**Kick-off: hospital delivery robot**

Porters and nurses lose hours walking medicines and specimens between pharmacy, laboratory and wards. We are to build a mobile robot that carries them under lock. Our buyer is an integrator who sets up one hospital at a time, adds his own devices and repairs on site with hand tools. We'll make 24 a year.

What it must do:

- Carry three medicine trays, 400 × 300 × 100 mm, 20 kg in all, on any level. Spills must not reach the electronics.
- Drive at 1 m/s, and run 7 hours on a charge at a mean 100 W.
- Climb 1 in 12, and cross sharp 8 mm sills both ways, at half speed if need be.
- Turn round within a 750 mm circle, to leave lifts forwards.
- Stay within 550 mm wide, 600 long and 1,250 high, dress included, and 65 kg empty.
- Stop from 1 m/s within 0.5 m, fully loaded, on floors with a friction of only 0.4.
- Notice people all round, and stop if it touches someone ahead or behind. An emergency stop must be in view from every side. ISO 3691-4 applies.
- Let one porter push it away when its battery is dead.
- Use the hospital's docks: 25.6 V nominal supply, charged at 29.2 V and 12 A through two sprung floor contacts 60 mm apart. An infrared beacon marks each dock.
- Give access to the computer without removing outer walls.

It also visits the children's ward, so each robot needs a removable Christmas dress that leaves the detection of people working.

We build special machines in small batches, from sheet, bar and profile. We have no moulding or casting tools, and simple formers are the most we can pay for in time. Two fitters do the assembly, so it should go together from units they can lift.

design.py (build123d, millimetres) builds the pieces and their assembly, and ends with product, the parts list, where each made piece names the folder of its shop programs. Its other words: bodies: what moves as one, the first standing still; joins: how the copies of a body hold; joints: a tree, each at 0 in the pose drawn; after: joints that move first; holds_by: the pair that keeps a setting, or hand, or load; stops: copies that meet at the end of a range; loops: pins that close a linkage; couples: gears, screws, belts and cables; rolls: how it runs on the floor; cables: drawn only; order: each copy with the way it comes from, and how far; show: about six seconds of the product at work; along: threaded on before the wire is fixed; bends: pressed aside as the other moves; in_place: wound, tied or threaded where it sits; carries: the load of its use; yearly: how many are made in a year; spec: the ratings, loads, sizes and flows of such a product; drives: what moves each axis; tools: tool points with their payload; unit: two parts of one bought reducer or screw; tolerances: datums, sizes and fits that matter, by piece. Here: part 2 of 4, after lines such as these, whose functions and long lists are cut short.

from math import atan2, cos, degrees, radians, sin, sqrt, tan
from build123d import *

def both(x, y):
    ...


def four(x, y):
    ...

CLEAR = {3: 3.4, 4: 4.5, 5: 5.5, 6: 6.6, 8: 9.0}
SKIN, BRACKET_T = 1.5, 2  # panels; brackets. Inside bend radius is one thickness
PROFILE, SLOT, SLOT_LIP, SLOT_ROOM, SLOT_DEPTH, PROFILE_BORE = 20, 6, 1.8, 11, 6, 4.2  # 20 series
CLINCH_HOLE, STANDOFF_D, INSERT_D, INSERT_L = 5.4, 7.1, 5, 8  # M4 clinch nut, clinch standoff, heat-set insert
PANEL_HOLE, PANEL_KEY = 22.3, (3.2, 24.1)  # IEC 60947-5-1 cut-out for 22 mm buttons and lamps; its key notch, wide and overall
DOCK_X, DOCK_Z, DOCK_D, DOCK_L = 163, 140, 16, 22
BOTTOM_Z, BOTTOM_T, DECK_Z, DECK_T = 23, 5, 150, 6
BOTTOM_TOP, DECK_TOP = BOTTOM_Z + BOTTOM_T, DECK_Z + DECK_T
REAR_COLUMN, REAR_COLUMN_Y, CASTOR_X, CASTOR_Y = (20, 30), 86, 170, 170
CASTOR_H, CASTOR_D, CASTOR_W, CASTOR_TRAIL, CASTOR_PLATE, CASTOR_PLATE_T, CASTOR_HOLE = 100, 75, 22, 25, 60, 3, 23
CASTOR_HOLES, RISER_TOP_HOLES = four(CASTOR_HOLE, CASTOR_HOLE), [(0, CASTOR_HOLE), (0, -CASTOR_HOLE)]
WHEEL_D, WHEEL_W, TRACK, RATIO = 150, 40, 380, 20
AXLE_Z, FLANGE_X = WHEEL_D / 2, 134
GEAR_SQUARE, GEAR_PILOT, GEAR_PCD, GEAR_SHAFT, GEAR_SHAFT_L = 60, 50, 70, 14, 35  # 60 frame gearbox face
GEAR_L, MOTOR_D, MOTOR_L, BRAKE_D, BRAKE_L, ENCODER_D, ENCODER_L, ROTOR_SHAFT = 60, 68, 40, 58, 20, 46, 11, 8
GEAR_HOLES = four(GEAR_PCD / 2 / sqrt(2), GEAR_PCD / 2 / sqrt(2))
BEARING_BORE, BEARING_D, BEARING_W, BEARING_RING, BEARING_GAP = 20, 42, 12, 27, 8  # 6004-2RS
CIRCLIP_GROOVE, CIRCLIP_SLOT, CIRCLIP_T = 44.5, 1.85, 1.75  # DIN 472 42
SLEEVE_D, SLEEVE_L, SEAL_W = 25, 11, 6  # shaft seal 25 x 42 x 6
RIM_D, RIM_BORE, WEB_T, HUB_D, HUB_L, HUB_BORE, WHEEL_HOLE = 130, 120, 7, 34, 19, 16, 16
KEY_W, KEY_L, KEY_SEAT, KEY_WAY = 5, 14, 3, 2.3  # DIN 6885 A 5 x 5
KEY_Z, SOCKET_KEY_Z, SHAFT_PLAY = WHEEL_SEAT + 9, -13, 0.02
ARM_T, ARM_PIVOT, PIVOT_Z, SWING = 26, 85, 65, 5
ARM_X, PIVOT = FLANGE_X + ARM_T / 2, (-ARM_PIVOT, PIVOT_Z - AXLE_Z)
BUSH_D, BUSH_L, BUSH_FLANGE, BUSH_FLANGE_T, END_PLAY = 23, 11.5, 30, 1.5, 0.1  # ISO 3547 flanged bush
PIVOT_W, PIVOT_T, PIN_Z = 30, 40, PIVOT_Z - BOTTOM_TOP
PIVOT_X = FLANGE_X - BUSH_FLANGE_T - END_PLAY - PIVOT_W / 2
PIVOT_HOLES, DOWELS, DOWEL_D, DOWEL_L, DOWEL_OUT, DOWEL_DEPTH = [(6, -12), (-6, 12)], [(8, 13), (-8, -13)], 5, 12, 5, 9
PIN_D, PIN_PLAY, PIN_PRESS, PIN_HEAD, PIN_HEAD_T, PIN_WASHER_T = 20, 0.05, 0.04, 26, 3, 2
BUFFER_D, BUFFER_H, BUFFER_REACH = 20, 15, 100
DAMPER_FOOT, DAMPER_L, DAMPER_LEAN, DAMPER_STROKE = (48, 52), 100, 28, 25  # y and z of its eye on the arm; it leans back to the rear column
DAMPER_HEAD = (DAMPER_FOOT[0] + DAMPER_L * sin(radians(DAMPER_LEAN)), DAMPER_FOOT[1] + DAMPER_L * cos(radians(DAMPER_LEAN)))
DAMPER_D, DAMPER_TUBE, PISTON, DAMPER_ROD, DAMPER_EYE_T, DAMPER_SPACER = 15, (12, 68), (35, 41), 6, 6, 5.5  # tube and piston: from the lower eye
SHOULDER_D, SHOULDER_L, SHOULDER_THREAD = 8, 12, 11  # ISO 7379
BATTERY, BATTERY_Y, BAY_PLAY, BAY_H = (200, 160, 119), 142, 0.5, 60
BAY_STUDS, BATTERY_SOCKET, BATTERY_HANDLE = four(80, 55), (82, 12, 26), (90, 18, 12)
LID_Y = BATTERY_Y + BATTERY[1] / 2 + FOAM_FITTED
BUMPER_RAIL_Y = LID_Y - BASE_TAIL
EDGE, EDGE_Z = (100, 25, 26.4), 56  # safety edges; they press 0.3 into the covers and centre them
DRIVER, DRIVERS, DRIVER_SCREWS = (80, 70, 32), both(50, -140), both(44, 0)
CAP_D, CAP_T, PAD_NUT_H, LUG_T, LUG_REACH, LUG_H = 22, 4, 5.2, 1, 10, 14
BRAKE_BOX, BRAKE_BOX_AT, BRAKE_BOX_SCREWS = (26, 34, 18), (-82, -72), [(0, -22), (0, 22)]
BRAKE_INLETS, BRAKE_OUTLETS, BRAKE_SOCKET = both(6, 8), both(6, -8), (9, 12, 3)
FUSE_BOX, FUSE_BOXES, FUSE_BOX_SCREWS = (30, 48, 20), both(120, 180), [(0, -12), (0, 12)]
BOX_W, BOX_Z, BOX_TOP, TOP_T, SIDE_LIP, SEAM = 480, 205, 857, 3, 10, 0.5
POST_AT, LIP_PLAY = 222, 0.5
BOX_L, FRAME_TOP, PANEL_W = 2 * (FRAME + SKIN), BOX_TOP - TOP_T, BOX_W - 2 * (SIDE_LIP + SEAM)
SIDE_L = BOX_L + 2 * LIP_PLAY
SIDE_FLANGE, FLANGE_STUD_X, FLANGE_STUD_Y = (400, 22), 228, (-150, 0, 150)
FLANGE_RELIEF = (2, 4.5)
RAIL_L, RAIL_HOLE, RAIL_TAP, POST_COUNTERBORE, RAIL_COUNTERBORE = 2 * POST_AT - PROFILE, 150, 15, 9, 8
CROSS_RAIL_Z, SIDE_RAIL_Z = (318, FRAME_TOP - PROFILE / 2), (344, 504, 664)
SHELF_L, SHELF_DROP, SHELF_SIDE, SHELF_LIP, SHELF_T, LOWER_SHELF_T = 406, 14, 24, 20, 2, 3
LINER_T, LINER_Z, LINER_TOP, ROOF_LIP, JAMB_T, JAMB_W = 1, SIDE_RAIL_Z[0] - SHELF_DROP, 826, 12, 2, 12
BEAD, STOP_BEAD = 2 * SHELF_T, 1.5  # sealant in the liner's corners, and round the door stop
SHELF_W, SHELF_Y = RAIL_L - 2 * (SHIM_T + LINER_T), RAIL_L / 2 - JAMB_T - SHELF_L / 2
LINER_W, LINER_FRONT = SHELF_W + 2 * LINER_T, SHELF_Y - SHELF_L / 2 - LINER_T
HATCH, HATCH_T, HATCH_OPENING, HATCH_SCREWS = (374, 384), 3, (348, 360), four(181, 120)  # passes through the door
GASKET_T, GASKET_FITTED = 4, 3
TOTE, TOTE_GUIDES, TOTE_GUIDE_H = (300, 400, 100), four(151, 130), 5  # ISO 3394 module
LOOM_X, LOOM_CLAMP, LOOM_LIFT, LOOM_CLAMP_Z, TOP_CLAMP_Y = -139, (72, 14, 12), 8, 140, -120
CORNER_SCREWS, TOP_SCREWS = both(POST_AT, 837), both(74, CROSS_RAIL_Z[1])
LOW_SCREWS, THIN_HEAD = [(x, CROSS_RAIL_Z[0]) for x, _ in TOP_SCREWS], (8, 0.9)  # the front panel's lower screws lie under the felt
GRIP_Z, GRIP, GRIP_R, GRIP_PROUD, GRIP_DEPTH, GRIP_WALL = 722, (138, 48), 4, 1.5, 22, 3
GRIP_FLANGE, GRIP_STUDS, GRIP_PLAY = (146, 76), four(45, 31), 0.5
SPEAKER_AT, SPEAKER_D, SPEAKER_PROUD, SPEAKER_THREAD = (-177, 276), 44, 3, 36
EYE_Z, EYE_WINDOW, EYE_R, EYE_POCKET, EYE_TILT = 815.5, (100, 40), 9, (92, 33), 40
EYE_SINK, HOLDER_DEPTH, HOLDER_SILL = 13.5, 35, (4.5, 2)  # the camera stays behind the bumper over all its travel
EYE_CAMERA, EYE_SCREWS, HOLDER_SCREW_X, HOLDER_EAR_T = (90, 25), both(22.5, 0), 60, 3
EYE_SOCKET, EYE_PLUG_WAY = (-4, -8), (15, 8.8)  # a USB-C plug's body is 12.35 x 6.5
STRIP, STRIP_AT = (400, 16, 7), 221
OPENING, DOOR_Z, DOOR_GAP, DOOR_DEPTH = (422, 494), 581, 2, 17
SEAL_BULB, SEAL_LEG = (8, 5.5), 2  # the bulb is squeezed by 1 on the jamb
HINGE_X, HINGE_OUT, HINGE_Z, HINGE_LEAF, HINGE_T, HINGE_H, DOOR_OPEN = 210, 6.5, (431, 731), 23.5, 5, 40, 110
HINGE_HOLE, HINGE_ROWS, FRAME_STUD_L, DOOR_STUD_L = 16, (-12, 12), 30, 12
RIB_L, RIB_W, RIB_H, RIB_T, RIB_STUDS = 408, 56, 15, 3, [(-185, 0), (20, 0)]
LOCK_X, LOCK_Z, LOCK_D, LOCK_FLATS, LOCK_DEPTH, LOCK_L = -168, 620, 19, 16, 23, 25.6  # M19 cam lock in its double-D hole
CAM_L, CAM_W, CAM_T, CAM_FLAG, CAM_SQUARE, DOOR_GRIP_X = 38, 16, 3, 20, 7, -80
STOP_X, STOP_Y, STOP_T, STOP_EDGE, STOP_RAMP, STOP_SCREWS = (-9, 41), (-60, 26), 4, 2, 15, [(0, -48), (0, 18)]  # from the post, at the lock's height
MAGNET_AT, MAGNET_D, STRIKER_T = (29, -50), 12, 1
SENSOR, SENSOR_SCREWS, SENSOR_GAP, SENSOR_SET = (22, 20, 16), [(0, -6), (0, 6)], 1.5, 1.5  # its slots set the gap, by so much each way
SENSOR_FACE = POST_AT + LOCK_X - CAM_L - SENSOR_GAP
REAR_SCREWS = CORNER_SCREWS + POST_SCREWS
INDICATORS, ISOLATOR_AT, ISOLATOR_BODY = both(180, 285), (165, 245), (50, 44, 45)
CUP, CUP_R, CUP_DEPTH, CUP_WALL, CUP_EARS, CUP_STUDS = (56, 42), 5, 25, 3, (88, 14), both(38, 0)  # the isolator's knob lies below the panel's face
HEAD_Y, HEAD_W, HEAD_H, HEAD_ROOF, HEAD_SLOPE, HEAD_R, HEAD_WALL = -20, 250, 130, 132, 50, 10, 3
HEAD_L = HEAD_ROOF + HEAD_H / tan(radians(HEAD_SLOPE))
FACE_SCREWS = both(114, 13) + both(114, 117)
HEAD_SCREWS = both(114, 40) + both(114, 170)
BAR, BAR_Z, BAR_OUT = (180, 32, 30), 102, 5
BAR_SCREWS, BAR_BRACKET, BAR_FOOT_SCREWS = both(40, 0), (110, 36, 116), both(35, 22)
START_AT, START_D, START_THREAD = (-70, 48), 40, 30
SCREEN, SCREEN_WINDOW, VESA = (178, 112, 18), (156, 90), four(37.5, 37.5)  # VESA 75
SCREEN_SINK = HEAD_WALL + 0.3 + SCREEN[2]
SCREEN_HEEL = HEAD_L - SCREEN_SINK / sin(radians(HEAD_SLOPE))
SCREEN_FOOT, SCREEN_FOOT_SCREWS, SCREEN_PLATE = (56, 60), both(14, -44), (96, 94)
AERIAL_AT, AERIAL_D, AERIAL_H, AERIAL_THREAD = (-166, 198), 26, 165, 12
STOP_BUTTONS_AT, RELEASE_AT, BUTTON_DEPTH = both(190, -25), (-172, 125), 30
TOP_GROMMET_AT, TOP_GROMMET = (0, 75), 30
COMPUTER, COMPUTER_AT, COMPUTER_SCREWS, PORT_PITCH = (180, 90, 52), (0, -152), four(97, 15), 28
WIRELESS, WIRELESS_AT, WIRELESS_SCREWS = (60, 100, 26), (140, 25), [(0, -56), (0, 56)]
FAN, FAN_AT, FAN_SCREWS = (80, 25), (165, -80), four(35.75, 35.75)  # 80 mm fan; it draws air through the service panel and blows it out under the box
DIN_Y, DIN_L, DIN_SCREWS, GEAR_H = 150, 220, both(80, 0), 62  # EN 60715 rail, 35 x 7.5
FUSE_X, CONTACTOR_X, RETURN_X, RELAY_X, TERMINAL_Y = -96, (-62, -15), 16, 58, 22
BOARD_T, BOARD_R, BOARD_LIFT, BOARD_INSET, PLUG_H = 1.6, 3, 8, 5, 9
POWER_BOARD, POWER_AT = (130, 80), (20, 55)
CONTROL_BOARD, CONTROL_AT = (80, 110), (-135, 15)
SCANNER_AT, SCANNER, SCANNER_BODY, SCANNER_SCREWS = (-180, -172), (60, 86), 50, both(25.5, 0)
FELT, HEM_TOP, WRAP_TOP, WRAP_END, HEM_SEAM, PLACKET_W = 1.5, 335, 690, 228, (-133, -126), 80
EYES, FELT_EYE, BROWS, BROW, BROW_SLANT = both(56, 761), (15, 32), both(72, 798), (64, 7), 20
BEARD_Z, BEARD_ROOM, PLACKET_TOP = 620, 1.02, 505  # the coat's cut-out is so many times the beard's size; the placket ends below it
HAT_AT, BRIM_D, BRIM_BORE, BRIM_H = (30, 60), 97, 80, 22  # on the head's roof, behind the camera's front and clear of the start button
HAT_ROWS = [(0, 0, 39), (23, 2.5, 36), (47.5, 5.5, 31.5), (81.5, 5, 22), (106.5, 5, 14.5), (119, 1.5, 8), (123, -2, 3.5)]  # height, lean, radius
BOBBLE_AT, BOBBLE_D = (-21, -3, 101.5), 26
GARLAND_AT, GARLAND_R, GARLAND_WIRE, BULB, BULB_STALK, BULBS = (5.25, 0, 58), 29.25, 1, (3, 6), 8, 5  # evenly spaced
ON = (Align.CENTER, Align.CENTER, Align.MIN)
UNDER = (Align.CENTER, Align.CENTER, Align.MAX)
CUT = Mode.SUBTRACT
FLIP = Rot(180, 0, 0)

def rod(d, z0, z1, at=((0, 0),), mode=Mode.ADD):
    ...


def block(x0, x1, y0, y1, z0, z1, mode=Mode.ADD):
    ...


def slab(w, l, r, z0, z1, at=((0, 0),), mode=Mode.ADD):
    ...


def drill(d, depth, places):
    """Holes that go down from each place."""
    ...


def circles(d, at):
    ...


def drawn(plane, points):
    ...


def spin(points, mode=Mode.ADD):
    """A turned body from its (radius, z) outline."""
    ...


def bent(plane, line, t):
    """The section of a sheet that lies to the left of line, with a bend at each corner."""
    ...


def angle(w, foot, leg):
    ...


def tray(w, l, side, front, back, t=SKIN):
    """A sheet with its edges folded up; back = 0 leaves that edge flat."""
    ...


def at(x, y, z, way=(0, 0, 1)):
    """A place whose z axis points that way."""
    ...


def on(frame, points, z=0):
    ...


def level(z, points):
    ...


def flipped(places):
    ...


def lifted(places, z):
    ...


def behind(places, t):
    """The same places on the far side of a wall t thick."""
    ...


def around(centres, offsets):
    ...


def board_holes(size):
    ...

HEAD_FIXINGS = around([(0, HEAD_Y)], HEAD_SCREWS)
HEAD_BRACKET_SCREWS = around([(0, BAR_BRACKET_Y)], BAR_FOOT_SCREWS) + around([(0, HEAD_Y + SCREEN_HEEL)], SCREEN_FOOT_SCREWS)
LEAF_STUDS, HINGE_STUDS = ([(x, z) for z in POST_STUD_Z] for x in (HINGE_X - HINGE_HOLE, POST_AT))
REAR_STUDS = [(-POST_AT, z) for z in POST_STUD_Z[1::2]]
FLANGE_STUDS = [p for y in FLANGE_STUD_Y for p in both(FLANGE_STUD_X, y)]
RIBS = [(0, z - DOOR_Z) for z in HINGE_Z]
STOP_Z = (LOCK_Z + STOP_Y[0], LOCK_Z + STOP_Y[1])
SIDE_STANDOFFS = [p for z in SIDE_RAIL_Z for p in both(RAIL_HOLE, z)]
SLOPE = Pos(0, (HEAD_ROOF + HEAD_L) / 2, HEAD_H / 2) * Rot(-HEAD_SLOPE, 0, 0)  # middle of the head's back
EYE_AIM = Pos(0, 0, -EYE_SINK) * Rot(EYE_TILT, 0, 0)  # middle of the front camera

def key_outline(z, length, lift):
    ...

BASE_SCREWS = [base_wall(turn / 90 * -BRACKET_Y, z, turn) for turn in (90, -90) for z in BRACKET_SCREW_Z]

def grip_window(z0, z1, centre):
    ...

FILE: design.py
def make_side_panel():
    """Its top flange is bolted under the top."""
    half, (length, width), (gap, depth) = SIDE_L / 2, SIDE_FLANGE, FLANGE_RELIEF
    with BuildPart() as panel:
        extrude(bent(Plane.XZ.offset(-BOX_Z), [(half, -SIDE_LIP), (half, 0), (-half, 0), (-half, -SIDE_LIP)], SKIN), amount=FRAME_TOP - BOX_Z, dir=(0, 1, 0))
        block(-length / 2 - gap, length / 2 + gap, FRAME_TOP - depth, FRAME_TOP, -SKIN, 0, CUT)
        extrude(bent(Plane.YZ, [(FRAME_TOP, -width), (FRAME_TOP, 0), (FRAME_TOP - depth, 0)], SKIN), amount=length / 2, both=True)
        drill(CLEAR[5], SKIN, [at(y, FRAME_TOP, FLANGE_STUD_X - BOX_W / 2, (0, 1, 0)) for y in FLANGE_STUD_Y])
        grip_window(-SKIN, 0, (0, GRIP_Z))
        rod(STANDOFF_D, -SKIN, 0, SIDE_STANDOFFS, CUT)
    return panel.part


def make_top():
    with BuildPart() as top:
        with BuildSketch():
            RectangleRounded(BOX_W, SIDE_L, 2 * SKIN)
            circles(4, four(RAIL_HOLE, POST_AT) + FLANGE_STUDS)
            circles(CLEAR[4], HEAD_FIXINGS + HEAD_BRACKET_SCREWS)
            circles(TOP_GROMMET, [TOP_GROMMET_AT])
            circles(PANEL_HOLE, STOP_BUTTONS_AT + [RELEASE_AT])
            with Locations(RELEASE_AT):
                Rectangle(PANEL_KEY[0], PANEL_KEY[1] - PANEL_HOLE / 2, align=(Align.CENTER, Align.MIN), mode=CUT)
            circles(AERIAL_THREAD + 0.3, [AERIAL_AT])
        extrude(amount=TOP_T)
    return top.part


def make_door():
    lock_y = DOOR_Z - LOCK_Z
    with BuildPart() as door:
        tray(OPENING[0] - 2 * DOOR_GAP, OPENING[1] - 2 * DOOR_GAP, DOOR_DEPTH, DOOR_DEPTH, DOOR_DEPTH)
        rod(CLEAR[4], 0, SKIN, around(LEAF_STUDS, [(0, -DOOR_Z)]), CUT)
        rod(4, 0, SKIN, around(RIBS, RIB_STUDS), CUT)
        with BuildSketch():
            with Locations((LOCK_X, lock_y)):
                Circle((LOCK_D + 0.3) / 2)
                Rectangle(2 * LOCK_D, LOCK_FLATS + 0.3, mode=Mode.INTERSECT)
        extrude(amount=SKIN, mode=CUT)
        grip_window(0, SKIN, (DOOR_GRIP_X, lock_y))
    return door.part


def make_door_rib():
    """It carries the hinge's moment across the door when that is pushed against its stop."""
    with BuildPart() as rib:
        extrude(bent(Plane.YZ, [(-RIB_W / 2, RIB_H), (-RIB_W / 2, 0), (RIB_W / 2, 0), (RIB_W / 2, RIB_H)], RIB_T), amount=RIB_L / 2, both=True)
        rod(CLEAR[4], 0, RIB_T, RIB_STUDS + [(HINGE_X - HINGE_HOLE, row) for row in HINGE_ROWS], CUT)
    return rib.part


def door_stop_blank():
    (x0, x1), (y0, y1) = STOP_X, STOP_Y
    with BuildPart() as blank:
        slab(x1 - x0, y1 - y0, 3, -STOP_T, 0, [((x0 + x1) / 2, (y0 + y1) / 2)])
        rod(CLEAR[4], -STOP_T, 0, STOP_SCREWS + [MAGNET_AT], CUT)
        rod(3, -STOP_T, 0, SENSOR_SCREWS, CUT)
    return blank.part


def make_door_stop():
    """The cam climbs its ramp and draws the door in against its seal and the magnet catch."""
    edge, run = STOP_X[1], (STOP_T - STOP_EDGE) / tan(radians(STOP_RAMP))
    with BuildPart() as stop:
        add(door_stop_blank())
        extrude(drawn(Plane.XZ, [(edge, -STOP_EDGE), (edge - run, -STOP_T), (edge, -STOP_T)]), amount=-STOP_Y[0], both=True, mode=CUT)
    return stop.part


def make_lock_cam():
    """Its tip is bent inward, and shows the sensor a flat face of mild steel."""
    with BuildPart() as cam:
        extrude(bent(Plane.XZ, [(CAM_L, -CAM_FLAG), (CAM_L, 0), (0, 0)], CAM_T), amount=CAM_W / 2, both=True)
        rod(CAM_W, -CAM_T, 0)
        Box(CAM_SQUARE + 0.2, CAM_SQUARE + 0.2, CAM_T, align=UNDER, mode=CUT)
    return cam.part


def make_grip():
    """It goes in from inside the box, where four nuts hold its flange."""
    w, h = GRIP
    with BuildPart() as grip:
        slab(w, h, GRIP_R, -GRIP_DEPTH, GRIP_PROUD)
        slab(*GRIP_FLANGE, 6, -SKIN - GRIP_WALL, -SKIN)
        slab(w - 2 * GRIP_WALL, h - 2 * GRIP_WALL, 2, GRIP_WALL - GRIP_DEPTH, GRIP_PROUD, mode=CUT)
        rod(CLEAR[4], -GRIP_DEPTH, 0, GRIP_STUDS, CUT)
    return grip.part


def make_camera_holder():
    (w, h), (length, side), (drop, run) = EYE_POCKET, EYE_CAMERA, HOLDER_SILL
    wall, depth, rail = 1.8, HOLDER_DEPTH, FRAME_TOP - PROFILE - EYE_Z
    with BuildPart() as holder:
        slab(EYE_WINDOW[0] - 0.4, EYE_WINDOW[1] - 0.4, EYE_R, -SKIN, 1.5)
        slab(w + 2 * wall, h + 2 * wall, 3, -depth, -SKIN)
        block(-HOLDER_SCREW_X - 8, HOLDER_SCREW_X + 8, rail - HOLDER_EAR_T, rail, -SKIN - PROFILE, -SKIN)
        slab(w, h, 1.2, wall - depth, 1.5, mode=CUT)
        extrude(drawn(Plane.YZ, [(-h / 2, -run), (-h / 2, run), (-h / 2 - drop, run)]), amount=w / 2 - 3, both=True, mode=CUT)  # the sill is bevelled for the view of the floor
        with Locations(EYE_AIM * Pos(0, 0, -side / 2)):
            Box(w + wall, side - 4, 3, align=UNDER)
        seats = on(EYE_AIM, EYE_SCREWS, -side / 2)
        drill(CLEAR[3], 3, seats)
        drill(7, depth, [seat * Pos(0, 0, -3) for seat in seats])
        drill(CLEAR[4], HOLDER_EAR_T, [at(x, rail, -SKIN - PROFILE / 2, (0, 1, 0)) for x in (-HOLDER_SCREW_X, HOLDER_SCREW_X)])
        with Locations(EYE_AIM * Pos(-w / 2, *EYE_SOCKET)):  # the plug goes in through the end wall
            Box(4 * wall, *EYE_PLUG_WAY, mode=CUT)
    return holder.part


# ---------------------------------------------------------------- head
def head_body(inset):
    """The head's outside, or with inset its room, which is open below and in front."""
    run, past = 1 / tan(radians(HEAD_SLOPE)), bool(inset)
    heel, roof = HEAD_L - inset / sin(radians(HEAD_SLOPE)), HEAD_H - inset
    with BuildPart() as body:
        with BuildSketch(Plane.YZ) as side:
            Polygon((-past, -past), (heel + past * run, -past), (heel - roof * run, roof), (-past, roof), align=None)
            fillet(side.vertices().group_by(Axis.Y)[-1].sort_by(Axis.X)[-1], 2 * HEAD_R - inset)
        extrude(amount=HEAD_W / 2 - inset, both=True)
        rims = body.edges().filter_by(lambda e: abs(e.center().X) > 1 and e.center().Y > 1 and e.center().Z > 1)
        fillet(rims, HEAD_R - inset)
    return body.part


def make_head():
    wall = HEAD_W / 2 - HEAD_WALL / 2
    with BuildPart() as head:
        add(head_body(0))
        add(head_body(HEAD_WALL), mode=CUT)
        for x, z in FACE_SCREWS:
            block(*sorted((x * wall / abs(x), x - 6 * x / abs(x))), SKIN, SKIN + 12, z - 6, z + 6)
        for x, y in HEAD_SCREWS:
            block(*sorted((x * wall / abs(x), x - 6 * x / abs(x))), y - 6, y + 6, 0, 12)
        drill(INSERT_D, INSERT_L + 2, [at(x, SKIN, z, (0, -1, 0)) for x, z in FACE_SCREWS] + flipped(level(0, HEAD_SCREWS)))
        rod(START_THREAD + 0.4, HEAD_H - HEAD_WALL, HEAD_H, [START_AT], CUT)
        with BuildSketch(Plane(SLOPE)):
            RectangleRounded(*SCREEN_WINDOW, 3)
        extrude(amount=HEAD_WALL + 1, both=True, mode=CUT)
    return head.part


def make_face_plate():
    inset = HEAD_WALL + 0.3
    with BuildPart() as plate:
        with BuildSketch() as outline:
            with Locations((0, 0.3)):
                Rectangle(HEAD_W - 2 * inset, HEAD_H - inset - 0.3, align=(Align.CENTER, Align.MIN))
            fillet(outline.vertices().group_by(Axis.Y)[-1], HEAD_R - inset)
            with Locations((0, BAR_Z)):
                SlotOverall(BAR[0] + 2, BAR[1] + 2, mode=CUT)
            circles(CLEAR[4], FACE_SCREWS)
        extrude(amount=-SKIN)
    return plate.part


def make_bar_bracket():
    with BuildPart() as bracket:
        angle(*BAR_BRACKET)
        rod(CLINCH_HOLE, 0, BRACKET_T, BAR_FOOT_SCREWS, CUT)
        drill(CLEAR[3], BRACKET_T, [at(x, 0, BAR_Z, (0, -1, 0)) for x, _ in BAR_SCREWS])
    return bracket.part


def make_screen_bracket():
    width, foot = SCREEN_FOOT
    back = Pos(0, -SCREEN_HEEL, 0) * SLOPE * Pos(0, 0, -SCREEN_SINK)
    with BuildPart() as bracket:
        extrude(bent(Plane.YZ, [(-foot, 0), (0, 0), (back.position.Y, back.position.Z)], BRACKET_T), amount=width / 2, both=True)
        with BuildSketch(Plane(back)):
            RectangleRounded(*SCREEN_PLATE, 4)
            circles(CLEAR[4], VESA)
        extrude(amount=-BRACKET_T)
        rod(CLINCH_HOLE, 0, BRACKET_T, SCREEN_FOOT_SCREWS, CUT)
    return bracket.part


# ---------------------------------------------------------------- boards
def bare_board(size):
    with BuildPart() as board:
        slab(*size, BOARD_R, 0, BOARD_T)
        rod(3.2, 0, BOARD_T, board_holes(size), CUT)
    return board.part


def make_power_board():
    return bare_board(POWER_BOARD)


def make_control_board():
    return bare_board(CONTROL_BOARD)


# ---------------------------------------------------------------- Christmas dress
def felt_band(z0, z1, right_end):
    """Felt that runs from the far side round the front to y = right_end."""
    x, y, r = BOX_W / 2 + FELT, SIDE_L / 2 + FELT, 2 * SKIN + FELT
    with BuildSketch(Plane.XY.offset(z0)) as band:
        RectangleRounded(2 * x, 2 * y, r)
        RectangleRounded(BOX_W, SIDE_L, r - FELT, mode=CUT)
        Polygon((-2 * x, WRAP_END), (0, WRAP_END), (0, right_end), (2 * x, right_end), (2 * x, 2 * y), (-2 * x, 2 * y), align=None, mode=CUT)
    extrude(band.sketch, amount=z1 - z0)


def beard_outline(plane, size=1):
    half = [(45, 112), (100, 104), (113, 70), (107, 35), (111, 0), (97, -35), (78, -62), (66, -88), (34, -99)]
    outline = [(0, 110), *half, (0, -110), *[(-x, y) for x, y in half[::-1]]]
    with BuildSketch(plane) as beard:
        with BuildLine():
            Spline(*[(x * size, y * size) for x, y in outline], periodic=True)
        make_face()
    return beard.sketch


def make_wrap():
    """The beard is let into its front."""
    front = Plane((0, -SIDE_L / 2, BEARD_Z), x_dir=(1, 0, 0), z_dir=(0, -1, 0))
    with BuildPart() as wrap:
        felt_band(HEM_TOP, WRAP_TOP, WRAP_END)
        extrude(beard_outline(front, BEARD_ROOM), amount=2 * FELT, both=True, mode=CUT)
    return wrap.part


def make_hem():
    with BuildPart() as hem:
        felt_band(BOX_Z, HEM_TOP, HEM_SEAM[0])
        drill(SPEAKER_D + 3, FELT, [at(SPEAKER_AT[0], -SIDE_L / 2 - FELT, SPEAKER_AT[1], (0, -1, 0))])
    return hem.part


def felt_patch(w, h, r):
    with BuildPart() as patch:
        slab(w, h, r, 0, FELT)
    return patch.part


def make_hem_end():
    return felt_patch(WRAP_END - HEM_SEAM[1], HEM_TOP - BOX_Z, 1)


def make_placket():
    return felt_patch(PLACKET_W, PLACKET_TOP - HEM_TOP, 1)


def make_felt_eye():
    return felt_patch(*FELT_EYE, 7)


def make_felt_brow():
    return felt_patch(*BROW, 1)


def make_beard():
    """Flat, so that it stays behind the bumper over all its travel."""
    with BuildPart() as beard:
        extrude(beard_outline(Plane.XY), amount=FELT, dir=(0, 0, 1))
    return beard.part


def make_hat():
    with BuildPart() as hat:
        for rows, less, mode in ((HAT_ROWS, 0, Mode.ADD), (HAT_ROWS[:-1], 3, CUT)):
            for z, lean, r in rows:
                with BuildSketch(Plane.XY.offset(z)):
                    with Locations((lean, 0)):
                        Circle(r - less)
            loft(mode=mode)
    return hat.part


def make_hat_brim():
    with BuildPart() as brim:
        rod(BRIM_D, 0, BRIM_H)
        rod(BRIM_BORE - 2, 0, BRIM_H, mode=CUT)
        fillet(brim.edges().group_by(Axis.Z)[-1], 4)
    return brim.part


def make_hat_bobble():
    with BuildPart() as bobble:
        Sphere(BOBBLE_D / 2)
    return bobble.part


def make_hat_garland():
    """A string of bulbs round the hat."""
    d, length = BULB
    with BuildPart() as garland:
        Torus(GARLAND_R, GARLAND_WIRE / 2)
        with PolarLocations(GARLAND_R, BULBS, 210), Locations(Rot(0, 85, 0)):
            Cylinder(GARLAND_WIRE / 3, BULB_STALK, align=ON)
            with Locations((0, 0, BULB_STALK)):
                Cone(d / 4, d / 2, length, align=ON)
    return garland.part


# ---------------------------------------------------------------- standard parts
def tube(bore, d, h):
    with BuildPart() as part:
        rod(d, 0, h)
        rod(bore, 0, h, mode=CUT)
    return part.part


def hexagon(across, z0, z1, mode=Mode.ADD):
    with BuildSketch(Plane.XY.offset(z0)) as outline:
        RegularPolygon(across / 2, 6, major_radius=False)
    extrude(outline.sketch, amount=z1 - z0, mode=mode)


def shank(d, length):
    tip = min(0.12 * d, 0.6)
    return [(0, -length), (d / 2 - tip, -length), (d / 2, tip - length)]


def make_cap_screw(d, length):
    """ISO 4762"""
    r = {4: 3.5, 5: 4.25, 6: 5, 8: 6.5}[d]
    with BuildPart() as screw:
        spin([*shank(d, length), (d / 2, 0), (r, 0), (r, 0.9 * d), (r - 0.1 * d, d), (0, d)])
        hexagon({4: 3, 5: 4, 6: 5, 8: 6}[d], 0.45 * d, d, CUT)
    return screw.part


def make_button_screw(d, length):
    """ISO 7380"""
    r, h = {3: 2.85, 4: 3.8, 5: 4.75, 6: 5.25}[d], 0.55 * d
    with BuildPart() as screw:
        spin([*shank(d, length), (d / 2, 0), (r, 0), (r, 0.15 * h), (0.9 * r, 0.4 * h), (0.42 * r, h), (0, h)])
        hexagon({3: 2, 4: 2.5, 5: 3, 6: 4}[d], 0.4 * h, h, CUT)
    return screw.part


def make_sunk_screw(d, length):
    """ISO 10642"""
    with BuildPart() as screw:
        spin([*shank(d, length), (d / 2, -0.62 * d), (1.12 * d, 0), (0, 0)])
        hexagon(2 * d / 3, -0.4 * d, 0, CUT)
    return screw.part


def make_knurled_screw(d, length):
    with BuildPart() as screw:
        spin([*shank(d, length), (d / 2, 0), (5, 0), (5, 7), (4, 8), (0, 8)])
    return screw.part


def make_thin_screw(d, length):
    r, h = THIN_HEAD[0] / 2, THIN_HEAD[1]
    with BuildPart() as screw:
        spin([*shank(d, length), (d / 2, 0), (r, 0), (r, h - 0.3), (r - 0.3, h), (0, h)])
        hexagon(2, -1, h, CUT)
    return screw.part


def make_shoulder_screw():
    """ISO 7379; its origin is on the face that its shoulder seats on."""
    r, top = SHOULDER_D / 2 - 0.015, SHOULDER_L + 5.5
    with BuildPart() as screw:
        spin([*shank(6, SHOULDER_THREAD), (3, 0), (r, 0), (r, SHOULDER_L), (6.5, SHOULDER_L), (6.5, top - 0.6), (5.9, top), (0, top)])
        hexagon(4, top - 3.3, top, CUT)
    return screw.part


def make_dowel():
    """ISO 2338"""
    r = DOWEL_D / 2
    with BuildPart() as dowel:
        spin([(0, 0), (r - 0.5, 0), (r, 0.5), (r, DOWEL_L - 0.5), (r - 0.5, DOWEL_L), (0, DOWEL_L)])
    return dowel.part


def make_nut(d, across, h):
    with BuildPart() as nut:
        hexagon(across, 0, h)
        rod(d, 0, h, mode=CUT)
    return nut.part


def make_lock_nut(d, across, h, insert):
    """ISO 10511"""
    with BuildPart() as nut:
        hexagon(across, 0, h)
        rod(0.94 * across, h, h + insert)
        rod(d, 0, h + insert, mode=CUT)
    return nut.part


def make_stud(length):
    with BuildPart() as stud:
        spin([(0, 0), (2, 0), (2, length - 0.5), (1.5, length), (0, length)])
    return stud.part


def make_clinch_nut():
    with BuildPart() as nut:
        spin([(2, -0.9), (CLINCH_HOLE / 2, -0.9), (CLINCH_HOLE / 2, 0), (3.95, 0), (3.95, 2), (2, 2)])
    return nut.part


def make_insert():
    with BuildPart() as insert:
        spin([(2, -INSERT_L), (INSERT_D / 2, -INSERT_L), (INSERT_D / 2, 0), (2, 0)])
    return insert.part


def make_slot_nut():
    """Its origin is on the profile's face. A sprung ball bears on the slot's floor and keeps it where it is put."""
    half = [(2.9, -0.6), (2.9, -SLOT_LIP), (5.2, -SLOT_LIP), (5.2, -3.3), (3.7, -4.8)]
    with BuildPart() as nut:
        extrude(drawn(Plane.XZ.offset(-4), half + [(-x, z) for x, z in half[::-1]]), amount=13, dir=(0, -1, 0))
        rod(4, -5, 0, mode=CUT)
        with Locations((0, -6, 1.75 - SLOT_DEPTH)):
            Sphere(1.75)
    return nut.part


def make_spacer(d, across, h, stud):
    with BuildPart() as spacer:
        hexagon(across, 0, h)
        rod(d, -stud, 0)
        rod(d, 1.5, h, mode=CUT)
    return spacer.part


def make_circlip():
    with BuildPart() as clip:
        spin([(18.6, 0), (CIRCLIP_GROOVE / 2, 0), (CIRCLIP_GROOVE / 2, CIRCLIP_T), (18.6, CIRCLIP_T)])
        block(0, BEARING_D, -6, 6, 0, CIRCLIP_T, CUT)
    return clip.part


def make_shaft_seal():
    r, lip = BEARING_D / 2, SLEEVE_D / 2
    with BuildPart() as seal:
        spin([(r, 0), (r, SEAL_W), (lip + 1, SEAL_W), (lip, 1.5), (lip, 1), (lip + 2, 1), (lip + 2.5, SEAL_W - 1.5), (r - 1.5, SEAL_W - 1.5), (r - 1.5, 0)])
    return seal.part


def make_bush():
    with BuildPart() as bush:
        spin([(PIN_D / 2, -BUSH_L + BUSH_FLANGE_T), (BUSH_D / 2, -BUSH_L + BUSH_FLANGE_T), (BUSH_D / 2, 0), (BUSH_FLANGE / 2, 0), (BUSH_FLANGE / 2, BUSH_FLANGE_T), (PIN_D / 2, BUSH_FLANGE_T)])
    return bush.part


def make_key():
    with BuildPart() as key:
        with BuildSketch():
            SlotOverall(KEY_L, KEY_W)
        extrude(amount=KEY_W)
    return key.part


def make_buffer():
    with BuildPart() as buffer:
        spin([(0, -DECK_T), (3, -DECK_T), (3, 0), (BUFFER_D / 2, 0), (BUFFER_D / 2, BUFFER_H - 2), (BUFFER_D / 2 - 2, BUFFER_H), (0, BUFFER_H)])
    return buffer.part


def make_tray_guide():
    with BuildPart() as guide:
        Cone(5, 6, TOTE_GUIDE_H, align=UNDER)
    return guide.part


def make_corner_seal():
    """Sealant up a corner of the liner, which also fills the open corners of shelves and roof."""
    foot = 2 * LOWER_SHELF_T
    with BuildPart() as seal:
        block(-BEAD, 0, -BEAD, 0, LINER_Z, LINER_TOP)
        block(-foot, 0, -foot, 0, LINER_Z, LINER_Z + SHELF_LIP)
    return seal.part


def make_stop_seal():
    """The same in the corner by the lock, where it goes on round door stop and sensor."""
    (z0, z1), stop, half = STOP_Z, JAMB_T - STOP_T, SENSOR[1] / 2
    with BuildPart() as seal:
        add(make_corner_seal())
        block(-BEAD, LINER_T, stop - STOP_BEAD, JAMB_T, z0 - STOP_BEAD, z1 + STOP_BEAD)
        block(LINER_T - JAMB_W, 0, 0, JAMB_T, z0 - STOP_BEAD, z1 + STOP_BEAD)
        block(-STOP_BEAD, LINER_T, stop - SENSOR[2] - STOP_BEAD, stop, LOCK_Z - half - STOP_BEAD, LOCK_Z + half + STOP_BEAD)
        block(-JAMB_W, JAMB_W, stop, JAMB_T, z0, z1, CUT)
        block(-JAMB_W, JAMB_W, stop - SENSOR[2], stop, LOCK_Z - half, LOCK_Z + half, CUT)
    return seal.part


def make_shelf_seal():
    """A bead of sealant between the jamb's foot and the cross rail."""
    rail = CROSS_RAIL_Z[0] + PROFILE / 2 - LINER_Z
    with BuildPart() as seal:
        extrude(drawn(Plane.YZ, [(-JAMB_T, rail), (5, rail), (0, 3), (0, 0), (-JAMB_T, 0)]), amount=LINER_W / 2, both=True)
    return seal.part


def make_door_seal():
    """Its leg is stuck inside the door's edges and closes their corners; its bulb, drawn solid, lies on their rim."""
    (w, h), (bulb, high) = [size - 2 * DOOR_GAP for size in OPENING], SEAL_BULB
    with BuildPart() as seal:
        slab(w - 2 * SKIN, h - 2 * SKIN, 2, SKIN, DOOR_DEPTH)
        chamfer(seal.edges().group_by(Axis.Z)[0], 1)
        slab(w - 2 * (SKIN + SEAL_LEG), h - 2 * (SKIN + SEAL_LEG), 1, 0, DOOR_DEPTH, mode=CUT)
        slab(w, h, 5, DOOR_DEPTH, DOOR_DEPTH + high)
        slab(w - 2 * bulb, h - 2 * bulb, 2, DOOR_DEPTH, DOOR_DEPTH + high, mode=CUT)
        fillet(seal.edges().group_by(Axis.Z)[-1], 2.5)
    return seal.part


def make_grommet(hole, t):
    r = hole / 2
    with BuildPart() as grommet:
        spin([(r - 2, -1.5), (r + 1, -1.5), (r + 1, 0), (r, 0), (r, t), (r + 1, t), (r + 1, t + 1.5), (r - 2, t + 1.5)])
    return grommet.part


# ---------------------------------------------------------------- bought units
MOTOR_END, BRAKE_END = -GEAR_L - MOTOR_L, -GEAR_L - MOTOR_L - BRAKE_L
LEADS = {"motor": (MOTOR_D / 2 + 3, -GEAR_L - MOTOR_L / 2), "brake": (BRAKE_D / 2 + 3, MOTOR_END - BRAKE_L / 2), "encoder": (ENCODER_D / 2 + 3, BRAKE_END - ENCODER_L / 2)}


def lead_socket(name):
    reach, z = LEADS[name]
    block(-reach, 5 - reach, -6, 6, z - 4.5, z + 4.5)


def make_gearbox():
    with BuildPart() as case:
        rod(GEAR_SQUARE, -GEAR_L, -10)
        slab(GEAR_SQUARE, GEAR_SQUARE, 3, -10, 0)
        rod(GEAR_PILOT - 0.02, 0, 3)
        rod(46, 7.9 - GEAR_L, -12, mode=CUT)  # the carrier is located both ways by its own bearings, which are not drawn
        rod(30, -GEAR_L, -12, mode=CUT)
        rod(GEAR_SHAFT + 0.12, -12, 3, mode=CUT)
        rod(5, -10, 0, GEAR_HOLES, CUT)
    return case.part

def make_planet_carrier():
    with BuildPart() as carrier:
        rod(45.8, 8 - GEAR_L, -12.1)
        rod(15, 8 - GEAR_L, 22 - GEAR_L, mode=CUT)
        rod(GEAR_SHAFT - SHAFT_PLAY, -12.1, GEAR_SHAFT_L)  # h7
        extrude(key_outline(ARM_T + SOCKET_KEY_Z, KEY_L, 0), amount=GEAR_SHAFT / 2 + KEY_W - KEY_SEAT)
    return carrier.part


def make_sun_gear():
    with BuildPart() as sun:
        rod(13, 1 - GEAR_L, 21 - GEAR_L)
        rod(ROTOR_SHAFT, 1 - GEAR_L, 8 - GEAR_L, mode=CUT)
    return sun.part


def make_motor_stator():
    with BuildPart() as stator:
        rod(MOTOR_D, MOTOR_END, -GEAR_L)
        chamfer(stator.edges().filter_by(GeomType.CIRCLE), 2)
        lead_socket("motor")
        rod(39, MOTOR_END + 7.9, -GEAR_L - 7.9, mode=CUT)
        rod(ROTOR_SHAFT + 0.1, MOTOR_END, -GEAR_L, mode=CUT)
    return stator.part


def make_motor_rotor():
    """With the brake's disc and the encoder's code wheel."""
    with BuildPart() as rotor:
        rod(ROTOR_SHAFT, BRAKE_END - 7, 8 - GEAR_L)
        rod(38, MOTOR_END + 8, -GEAR_L - 8)
        rod(44, MOTOR_END - 7, MOTOR_END - 4)
        rod(30, BRAKE_END - 5, BRAKE_END - 4)
    return rotor.part


def make_brake():
    with BuildPart() as brake:
        rod(BRAKE_D, BRAKE_END, MOTOR_END)
        lead_socket("brake")
        rod(46, MOTOR_END - 7.2, MOTOR_END - 3.8, mode=CUT)
        rod(ROTOR_SHAFT + 2, BRAKE_END, MOTOR_END, mode=CUT)
    return brake.part


def make_encoder():
    with BuildPart() as encoder:
        rod(ENCODER_D, BRAKE_END - ENCODER_L, BRAKE_END)
        lead_socket("encoder")
        rod(34, BRAKE_END - 8, BRAKE_END, mode=CUT)
    return encoder.part


def make_tyre():
    with BuildPart() as tyre:
        rod(WHEEL_D, -WHEEL_W / 2, WHEEL_W / 2)
        fillet(tyre.edges().filter_by(GeomType.CIRCLE), 5)
        rod(RIM_D + 0.05, -WHEEL_W / 2, WHEEL_W / 2, mode=CUT)
    return tyre.part


def damper_eye(z, toward):
    """A flat eye on the x axis at height z, with its neck as far as toward."""
    with BuildSketch(Plane.YZ) as eye:
        with Locations((0, z)):
            Circle(DAMPER_D / 2 - 0.5)
        with Locations((0, (z + toward) / 2)):
            Rectangle(SHOULDER_D + 2, abs(toward - z))
        circles(SHOULDER_D + 0.1, [(0, z)])
    extrude(eye.sketch, amount=DAMPER_EYE_T / 2, both=True)


def make_damper_tube():
    with BuildPart() as case:
        rod(DAMPER_D, *DAMPER_TUBE)
        chamfer(case.edges().filter_by(GeomType.CIRCLE), 1)
        damper_eye(0, DAMPER_TUBE[0])
        rod(DAMPER_D - 2, PISTON[0] - DAMPER_STROKE / 2, PISTON[1] + DAMPER_STROKE / 2, mode=CUT)
        rod(DAMPER_ROD + 0.1, PISTON[1], DAMPER_TUBE[1], mode=CUT)
    return case.part


def make_damper_rod():
    neck = DAMPER_L - DAMPER_TUBE[0]
    with BuildPart() as piston:
        rod(DAMPER_D - 2.1, *PISTON)
        rod(DAMPER_ROD, PISTON[1], neck - 3)
        rod(SHOULDER_D + 3, neck - 3, neck)
        damper_eye(DAMPER_L, neck)
    return piston.part


def make_castor_plate():
    with BuildPart() as plate:
        slab(CASTOR_PLATE, CASTOR_PLATE, 5, CASTOR_H - CASTOR_PLATE_T, CASTOR_H)
        rod(48, CASTOR_H - 10, CASTOR_H)
        rod(CLEAR[6], 0, CASTOR_H, CASTOR_HOLES, CUT)
        rod(12.1, 0, CASTOR_H, mode=CUT)
        rod(21, CASTOR_H - 5, CASTOR_H, mode=CUT)
    return plate.part


def make_castor_fork():
    crown, hub, gap = CASTOR_H - 10.05, CASTOR_D / 2, CASTOR_W / 2 + 1.1
    cheek = [(-16, crown - 5), (CASTOR_TRAIL - 9, hub - 5), (CASTOR_TRAIL, hub - 10), (CASTOR_TRAIL + 10, hub - 3), (18, crown - 5)]
    with BuildPart() as fork:
        spin([(0, crown - 5), (24, crown - 5), (24, crown), (6, crown), (6, crown + 5.1), (10, crown + 5.1), (10, crown + 8), (0, crown + 8)])
        for side in (1, -1):
            extrude(drawn(Plane.YZ.offset(side * gap), cheek), amount=2.5, dir=(side, 0, 0))
        with Locations(at(0, CASTOR_TRAIL, hub, (1, 0, 0))):
            Cylinder(4, 2 * gap + 8)
    return fork.part


def make_castor_wheel():
    with BuildPart() as wheel:
        rod(CASTOR_D, -CASTOR_W / 2, CASTOR_W / 2)
        fillet(wheel.edges().filter_by(GeomType.CIRCLE), 5)
        rod(18, -CASTOR_W / 2 - 1, CASTOR_W / 2 + 1)
        rod(8.1, -CASTOR_W, CASTOR_W, mode=CUT)
    return wheel.part


def make_battery():
    (w, l, h), (reach, depth, tall), (span, stand, bar) = BATTERY, BATTERY_SOCKET, BATTERY_HANDLE
    with BuildPart() as battery:
        slab(w, l, 6, 0, h)
        chamfer(battery.edges().group_by(Axis.Z)[0], 2)
        for x in (-reach, reach - 24):  # output socket, and socket for charge and data, toward the rear cover
            block(x, x + 24, l / 2, l / 2 + depth, h - 7 - tall, h - 7)
        slab(span, 2 * stand, 6, h - 14 - bar, h - 14, [(0, l / 2)])  # pull handle
        block(5 - span / 2, span / 2 - 5, l / 2, l / 2 + stand - 4, 0, h, CUT)
    return battery.part


def make_battery_fuse():
    with BuildPart() as holder:
        slab(*FUSE_BOX[:2], 3, 0, FUSE_BOX[2])
        rod(CLEAR[4], 0, FUSE_BOX[2], FUSE_BOX_SCREWS, CUT)
    return holder.part


def flanged_case(size, screws):
    w, l, h = size
    slab(w, l, 3, 0, h)
    slab(max(w, *(2 * x + 10 for x, _ in screws)), max(l, *(2 * y + 10 for _, y in screws)), 3, 0, 2)
    rod(CLEAR[4], 0, 2, screws, CUT)


def make_motor_driver():
    w, l, h = DRIVER
    with BuildPart() as driver:
        flanged_case(DRIVER, DRIVER_SCREWS)
        block(-34, 34, l / 2 - 16, l / 2 - 4, h, h + 6)  # motor, encoder and safety sockets
        block(-34, 34, 4 - l / 2, 16 - l / 2, h, h + 6)  # supply and bus sockets
        with Locations((0, 0, h)), GridLocations(7, 0, 10, 1):
            Box(2, 30, 6, align=ON)
    return driver.part


def make_plain_case(size, screws):
    with BuildPart() as case:
        flanged_case(size, screws)
    return case.part


def make_brake_box():
    """Each inlet reaches both outlets through a diode, so neither feed can supply the other."""
    top = BRAKE_BOX[2]
    with BuildPart() as box:
        flanged_case(BRAKE_BOX, BRAKE_BOX_SCREWS)
        slab(*BRAKE_SOCKET[:2], 1, top, top + BRAKE_SOCKET[2], BRAKE_INLETS + BRAKE_OUTLETS)
    return box.part


def make_pad_lug():
    with BuildPart() as lug:
        slab(LUG_REACH + 9, 12, 3, 0, LUG_T, [((LUG_REACH - 3) / 2, 0)])
        rod(6, 0, LUG_H, [(LUG_REACH, 0)])
        rod(6.4, 0, LUG_T, mode=CUT)
    return lug.part


def make_loom_clamp():
    w, l, h = LOOM_CLAMP
    with BuildPart() as clamp:
        slab(w, l, 2, 0, h)
        block(4 - w / 2, w / 2 - 4, -l, l, 2, h - 1.5, CUT)
    return clamp.part


def make_cable_tie():
    with BuildPart() as tie:
        slab(19, 19, 2, 0, 3)
        block(-5.5, 5.5, -2.4, 2.4, 3, 37)
        block(-4.2, 4.2, -2.4, 2.4, 7, 35.7, CUT)
    return tie.part


def make_computer():
    w, l, h = COMPUTER
    with BuildPart() as computer:
        flanged_case(COMPUTER, COMPUTER_SCREWS)
        with Locations((0, 0, h)), GridLocations(8, 0, 21, 1):
            Box(5, l, 10, align=UNDER, mode=CUT)
        with Locations((0, l / 2, 24)), GridLocations(PORT_PITCH, 0, 6, 1):
            Box(16, 4, 13)
        with Locations((-w / 2, 0, 30)), GridLocations(0, 22, 1, 3):
            Box(4, 15, 8)
    return computer.part


def make_wireless_unit():
    with BuildPart() as unit:
        flanged_case(WIRELESS, WIRELESS_SCREWS)
        with Locations((0, 0, WIRELESS[2])), GridLocations(0, 32, 1, 3):
            Box(12, 14, 3, align=ON)
    return unit.part


def make_fan():
    side, h = FAN
    with BuildPart() as fan:
        slab(side, side, 4, 0, h)
        rod(side - 4, 0, h, mode=CUT)
        rod(32, 0, h - 2)
        with PolarLocations(0, 2, 0, 180):  # struts
            Box(side - 2, 4, 3, align=ON)
        with PolarLocations(25, 7), Locations(Pos(0, 0, 13) * Rot(40, 0, 0)):  # blades
            Box(22, 16, 1.2)
        rod(CLEAR[4], 0, h, FAN_SCREWS, CUT)
    return fan.part


def make_din_rail():
    half = [(13.5, 0), (13.5, 6.5), (17.5, 6.5), (17.5, 7.5), (12.5, 7.5), (12.5, 1)]
    with BuildPart() as rail:
        extrude(drawn(Plane.YZ, half + [(-y, z) for y, z in half[::-1]]), amount=DIN_L / 2, both=True)
        rod(CLEAR[4], 0, 1, DIN_SCREWS, CUT)
    return rail.part


def make_switchgear(width, length):
    """A case for the 35 mm rail, with a row of terminals on each shoulder."""
    with BuildPart() as case:
        block(-width / 2, width / 2, -length / 2, length / 2, 4, GEAR_H)
        block(-width / 2, width / 2, -12, 12, GEAR_H, GEAR_H + 10)
        block(-width, width, -17.6, 17.6, 6.4, 7.5, CUT)
        extrude(drawn(Plane.YZ, [(17.1, 6.4), (-17.1, 6.4), (-18, 4), (18, 4)]), amount=width, both=True, mode=CUT)  # catches
        slab(width - 3, 8, 1, GEAR_H - 1, GEAR_H, [(0, -TERMINAL_Y), (0, TERMINAL_Y)], CUT)
    return case.part


def make_scanner():
    w, h = SCANNER
    with BuildPart() as scanner:
        slab(w, w, 6, 0, SCANNER_BODY)
        spin([(0, SCANNER_BODY), (27, SCANNER_BODY), (24, h - 4), (26, h - 4), (26, h), (0, h)])
        rod(3, 0, 7, SCANNER_SCREWS, CUT)
    return scanner.part


def make_front_camera():
    length, side = EYE_CAMERA
    with BuildPart() as camera:
        Box(length, side, side)
        chamfer(camera.edges().filter_by(Axis.X), 2)
        slab(length - 3, side - 4.4, 6, side / 2 - 1, side / 2, mode=CUT)
        rod(3, -side / 2, 5 - side / 2, EYE_SCREWS, CUT)
        with Locations((-length / 2, *EYE_SOCKET)):  # USB-C
            Box(2, 8.4, 2.6, mode=CUT)
    return camera.part


def make_camera_glass():
    length, side = EYE_CAMERA
    with BuildPart() as glass:
        slab(length - 3, side - 4.4, 6, side / 2 - 1, side / 2)
        rod(8, side / 2 - 0.4, side / 2, [(-32, 0), (-17, 0), (3, 0), (33, 0)], CUT)
    return glass.part


def make_camera_bar():
    length, height, depth = BAR
    with BuildPart() as bar:
        with BuildSketch():
            SlotOverall(length, height)
        extrude(amount=depth)
        fillet(bar.edges().group_by(Axis.Z)[-1], 3)
        rod(16, depth - 1, depth, [(-48, 0), (0, 0), (28, 0), (72, 0)], CUT)
        rod(3, 0, 6, BAR_SCREWS, CUT)
    return bar.part


def make_screen():
    with BuildPart() as screen:
        slab(SCREEN[0], SCREEN[1], 4, 0, SCREEN[2])
        rod(4, 0, 8, VESA, CUT)
    return screen.part


def make_light_strip():
    length, width, height = STRIP
    with BuildPart() as strip:
        Box(length, width, height, align=ON)
        fillet(strip.edges().group_by(Axis.Z)[-1].filter_by(Axis.X), 4)
    return strip.part


def make_bumper_strip():
    with BuildPart() as strip:
        Box(*EDGE, align=ON)
        fillet(strip.edges().group_by(Axis.Z)[-1].filter_by(Axis.X), 10)
    return strip.part


def fitting(front, d, depth):
    """A part for a round panel hole: its outline in front of the panel, and a threaded barrel."""
    spin([(0, -depth), (d / 2, -depth), (d / 2, 0), *front, (0, front[-1][1])])


def make_speaker():
    r = SPEAKER_D / 2
    with BuildPart() as speaker:
        fitting([(r, 0), (r, SPEAKER_PROUD - 1), (r - 2, SPEAKER_PROUD), (r - 5, SPEAKER_PROUD), (r - 6, SPEAKER_PROUD - 1)], SPEAKER_THREAD, 26)
        with Locations((0, 0, SPEAKER_PROUD - 1)):
            with PolarLocations(12, 12), Locations((0, 0)):
                Cylinder(1.5, 2, align=UNDER, mode=CUT)
            with PolarLocations(6, 6):
                Cylinder(1.5, 2, align=UNDER, mode=CUT)
    return speaker.part


def make_start_button():
    r = START_D / 2
    with BuildPart() as button:
        fitting([(r, 0), (r, 1), (r - 2, 2.5), (r - 5, 2.5), (r - 5, 1), (r - 6, 1), (r - 6, 2)], START_THREAD, 28)
    return button.part


def make_stop_button():
    with BuildPart() as button:
        fitting([(15, 0), (15, 8), (9, 10), (9, 18), (20, 18), (20, 24), (16, 29), (8, 31)], 22, BUTTON_DEPTH)
    return button.part


def make_release_button():
    """A key turns it against a spring, and is not drawn."""
    with BuildPart() as button:
        fitting([(15, 0), (15, 3), (13, 6), (8, 6), (8, 5)], 22, BUTTON_DEPTH)
        block(-1.5, 1.5, 0, 12.7, 0.2 - TOP_T, 0)  # lug against turning
        slab(2, 8, 0.5, -8, 5, mode=CUT)  # keyway
    return button.part


def make_dock_sensor():
    with BuildPart() as sensor:
        fitting([(9.5, 0), (9.5, 1), (8.5, 2.2), (6.5, 2.2), (6.5, 1.2)], DOCK_D, DOCK_L)
    return sensor.part


def make_indicator():
    with BuildPart() as lamp:
        fitting([(16, 0), (16, 4), (13, 8), (7, 10)], 22, 24)
    return lamp.part


def make_aerial():
    r = AERIAL_D / 2
    with BuildPart() as aerial:
        fitting([(r + 3, 0), (r + 3, 12), (r, 16), (r, AERIAL_H - 6), (r - 2, AERIAL_H - 2), (r - 6, AERIAL_H)], AERIAL_THREAD, 12)
    return aerial.part


def make_isolator():
    """It goes in from behind; its origin is on the back of the cup's floor."""
    with BuildPart() as switch:
        slab(*ISOLATOR_BODY[:2], 5, -ISOLATOR_BODY[2], 0)
        rod(22, 0, 9)
        block(-1.5, 1.5, 0, 12.7, 0, SKIN - 0.2)  # key
        slab(6, 19, 2, 9, 24)
    return switch.part


def hinge_leaf(side, width, studs, stud_l, knuckles, others):
    """The axis is y; side 1 is the frame's leaf, -1 the door's."""
    block(*sorted((0.3 * side, width * side)), -HINGE_H / 2, HINGE_H / 2, -HINGE_OUT, HINGE_T - HINGE_OUT)
    for y0, y1 in others:
        drill(9.6, y1 - y0 + 0.2, [at(0, y1 + 0.1, 0, (0, 1, 0))])
    for y0, y1 in knuckles:
        with Locations(at(0, y0, 0, (0, 1, 0))):
            Cylinder(4.5, y1 - y0, align=ON)
    rod(4, -HINGE_OUT - stud_l, -HINGE_OUT, studs)


FRAME_KNUCKLES, DOOR_KNUCKLES = [(-HINGE_H / 2, -8.05), (8.05, HINGE_H / 2)], [(-8, 8)]
FRAME_LEAF_STUDS, DOOR_LEAF_STUDS = ([(x, row) for row in HINGE_ROWS] for x in (POST_AT - HINGE_X, -HINGE_HOLE))


def make_frame_leaf():
    with BuildPart() as leaf:
        hinge_leaf(1, PANEL_W / 2 - HINGE_X, FRAME_LEAF_STUDS, FRAME_STUD_L, FRAME_KNUCKLES, DOOR_KNUCKLES)
        with Locations(at(0, 0, 0, (0, 1, 0))):
            Cylinder(2, HINGE_H)
        for y0, y1 in FRAME_KNUCKLES:  # stop lugs
            with Locations(Rot(0, DOOR_OPEN, 0) * Pos(-9, y0, HINGE_T - HINGE_OUT)):
                Box(9, y1 - y0, 4, align=Align.MIN)
    return leaf.part


def make_door_leaf():
    with BuildPart() as leaf:
        hinge_leaf(-1, HINGE_LEAF, DOOR_LEAF_STUDS, DOOR_STUD_L, DOOR_KNUCKLES, FRAME_KNUCKLES)
        drill(4.06, HINGE_H, [at(0, HINGE_H / 2, 0, (0, 1, 0))])
    return leaf.part


def make_lock_barrel():
    with BuildPart() as barrel:
        fitting([(11.5, 0), (11.5, 1.5), (10, 3)], LOCK_D, LOCK_DEPTH)
        for y in (LOCK_FLATS / 2, -LOCK_FLATS / 2 - LOCK_D):
            block(-LOCK_D, LOCK_D, y, y + LOCK_D, -LOCK_DEPTH, 0, CUT)
        rod(13.1, -LOCK_DEPTH, 3, mode=CUT)
        rod(15.1, 1, 3, mode=CUT)
        block(-1.5, LOCK_D, -1.5, LOCK_D, -LOCK_DEPTH, 2.1 - LOCK_DEPTH, CUT)  # the quarter turn of the plug's lug
    return barrel.part


def make_lock_plug():
    back = -LOCK_DEPTH - 0.05
    with BuildPart() as plug:
        spin([(0, -LOCK_L), (8, -LOCK_L), (8, back), (6.5, back), (6.5, 1.05), (7.5, 1.05), (7.5, 3.1), (0, 3.1)])
        block(0, 8.8, -1.5, 1.5, -LOCK_L, 2 - LOCK_DEPTH)
        slab(CAM_SQUARE, CAM_SQUARE, 0.5, 0.2 - LOCK_L - CAM_T, -LOCK_L)
        slab(2, 8, 0.5, -8, 3.1, mode=CUT)  # keyway
        rod(5, -LOCK_L - CAM_T, 8 - LOCK_L, mode=CUT)
    return plug.part


def make_magnet_catch():
    with BuildPart() as catch:
        rod(MAGNET_D, 0, PROFILE - STRIKER_T)
        rod(4, -10, 0)
    return catch.part


def make_striker():
    with BuildPart() as striker:
        rod(MAGNET_D, 0, STRIKER_T)
    return striker.part


def make_lock_sensor():
    """Its end looks at the cam's flag, which is there only when the door is shut and locked."""
    length, width, height = SENSOR
    with BuildPart() as sensor:
        block(SENSOR_FACE - length, SENSOR_FACE, -width / 2, width / 2, 0, height)
        with BuildSketch():
            with Locations(*SENSOR_SCREWS):
                SlotCenterToCenter(2 * SENSOR_SET, CLEAR[3])
        extrude(amount=height, mode=CUT)
    return sensor.part


def make_tote():
    w, l, h = TOTE
    with BuildPart() as tote:
        slab(w - 12, l - 12, 12, 0, h)
        slab(w, l, 18, h - 6, h)
        slab(w - 16, l - 16, 10, 2, h, mode=CUT)
    return tote.part


# ---------------------------------------------------------------- where every copy stands
HALF_TURN = Rot(0, 0, 180)
FRONT = Pos(0, -BOX_L / 2, 0) * Rot(90, 0, 0)  # on the outer faces: x across, y up, z outward
REAR = HALF_TURN * FRONT
SIDES = [Rot(0, 0, turn) * Pos(0, -BOX_W / 2, 0) * Rot(90, 0, 0) for turn in (90, -90)]
DRIVES = [Plane((side * FLANGE_X, 0, AXLE_Z), x_dir=(0, 1, 0), z_dir=(side, 0, 0)).location for side in (1, -1)]
HEAD = Pos(0, HEAD_Y, BOX_TOP)
HAT_SEAT = HEAD * Pos(*HAT_AT, HEAD_H)
FACE = HEAD * Rot(90, 0, 0)
SCREEN_BACK = HEAD * SLOPE * Pos(0, 0, -SCREEN_SINK)
EYE = FRONT * Pos(0, EYE_Z)
HOLDER_SEATS = flipped(level(FRAME_TOP - PROFILE, both(HOLDER_SCREW_X, -POST_AT)))
LOCK = REAR * Pos(LOCK_X, LOCK_Z) * HALF_TURN
DOOR_STOP = REAR * Pos(-POST_AT, LOCK_Z, -SKIN - PROFILE)
ARMS = [DRIVES[0], Pos(-2 * ARM_X, 0, 0) * DRIVES[0]]
PIVOTS, SHOES = ([Pos(x, y, z), Pos(-x, y, z) * HALF_TURN] for x, y, z in ((PIVOT_X, -ARM_PIVOT, BOTTOM_TOP), (CASTOR_X, -CASTOR_Y, CASTOR_H)))
PINS = [pivot * at(-PIVOT_W / 2, 0, PIN_Z, (1, 0, 0)) for pivot in PIVOTS]
DAMPER_X = FLANGE_X - DAMPER_SPACER - (SHOULDER_L - DAMPER_SPACER) / 2
DAMPERS = [Pos(side * DAMPER_X, *DAMPER_FOOT) * Rot(-DAMPER_LEAN, 0, 0) for side in (1, -1)]
DAMPER_SEATS = [at(side * FLANGE_X, y, z, (-side, 0, 0)) for side in (1, -1) for y, z in (DAMPER_FOOT, DAMPER_HEAD)]
END_RAILS = [HALF_TURN * Pos(0, BUMPER_RAIL_Y, BOTTOM_TOP), Pos(0, LID_Y, BOTTOM_TOP)]
SHELVES = [Pos(0, SHELF_Y, z - SHELF_DROP) for z in SIDE_RAIL_Z]
LEFT_LINER, FRONT_LINER = Plane.YZ.offset(SHELF_W / 2).location, Pos(0, LINER_FRONT) * Rot(90, 0, 0)
LINER_CORNERS = [Pos(x, y + SHELF_Y) * Rot(0, 0, turn) for (x, y), turn in zip(four(SHELF_W / 2, SHELF_L / 2), (0, 90, -90, 180))]
GRIPS, ISOLATOR = [side * Pos(0, GRIP_Z) for side in SIDES] + [REAR * Pos(DOOR_GRIP_X, LOCK_Z)], REAR * Pos(*ISOLATOR_AT)
GRIP_STUD_PLACES, CUP_STUD_PLACES = flipped([place for grip in GRIPS for place in on(grip, GRIP_STUDS)]), flipped(on(ISOLATOR, CUP_STUDS))
HATCH_SEAT = SHELVES[0] * Pos(0, 0, LOWER_SHELF_T + GASKET_FITTED)
TRAY_BEDS = lifted([HATCH_SEAT], HATCH_T) + lifted(SHELVES[1:], SHELF_T)
RIB_PLACES = [REAR * Pos(0, z, -SKIN) * FLIP for z in HINGE_Z]
DOOR_STUDS = [place for rib in RIB_PLACES for place in on(rib, RIB_STUDS, -SKIN)]
LUG_Z = BOTTOM_TOP + CAP_T + PAD_NUT_H
COVER_SEATS = [turn * place for turn in (Pos(), HALF_TURN) for place in BASE_SCREWS]
PANEL_SCREWS = on(FRONT, CORNER_SCREWS + TOP_SCREWS) + on(REAR, REAR_SCREWS)
FRAME_STUDS = flipped(on(REAR, REAR_STUDS))
HINGE_SEATS = behind(on(REAR, HINGE_STUDS), SKIN + PROFILE)
TOP_STUDS, FLANGE_STUD_PLACES = flipped(level(BOX_TOP, four(RAIL_HOLE, POST_AT))), flipped(level(BOX_TOP, FLANGE_STUDS))
STANDOFFS = flipped([place for side in SIDES for place in on(side, SIDE_STANDOFFS)])
BAY_STUD_PLACES = flipped(level(BOTTOM_TOP + SKIN, around([(0, BATTERY_Y)], BAY_STUDS)))
INDICATOR_PLACES, SPEAKER = on(REAR, INDICATORS), FRONT * Pos(*SPEAKER_AT)
START, AERIAL = HEAD * Pos(*START_AT, HEAD_H), Pos(*AERIAL_AT, BOX_TOP)
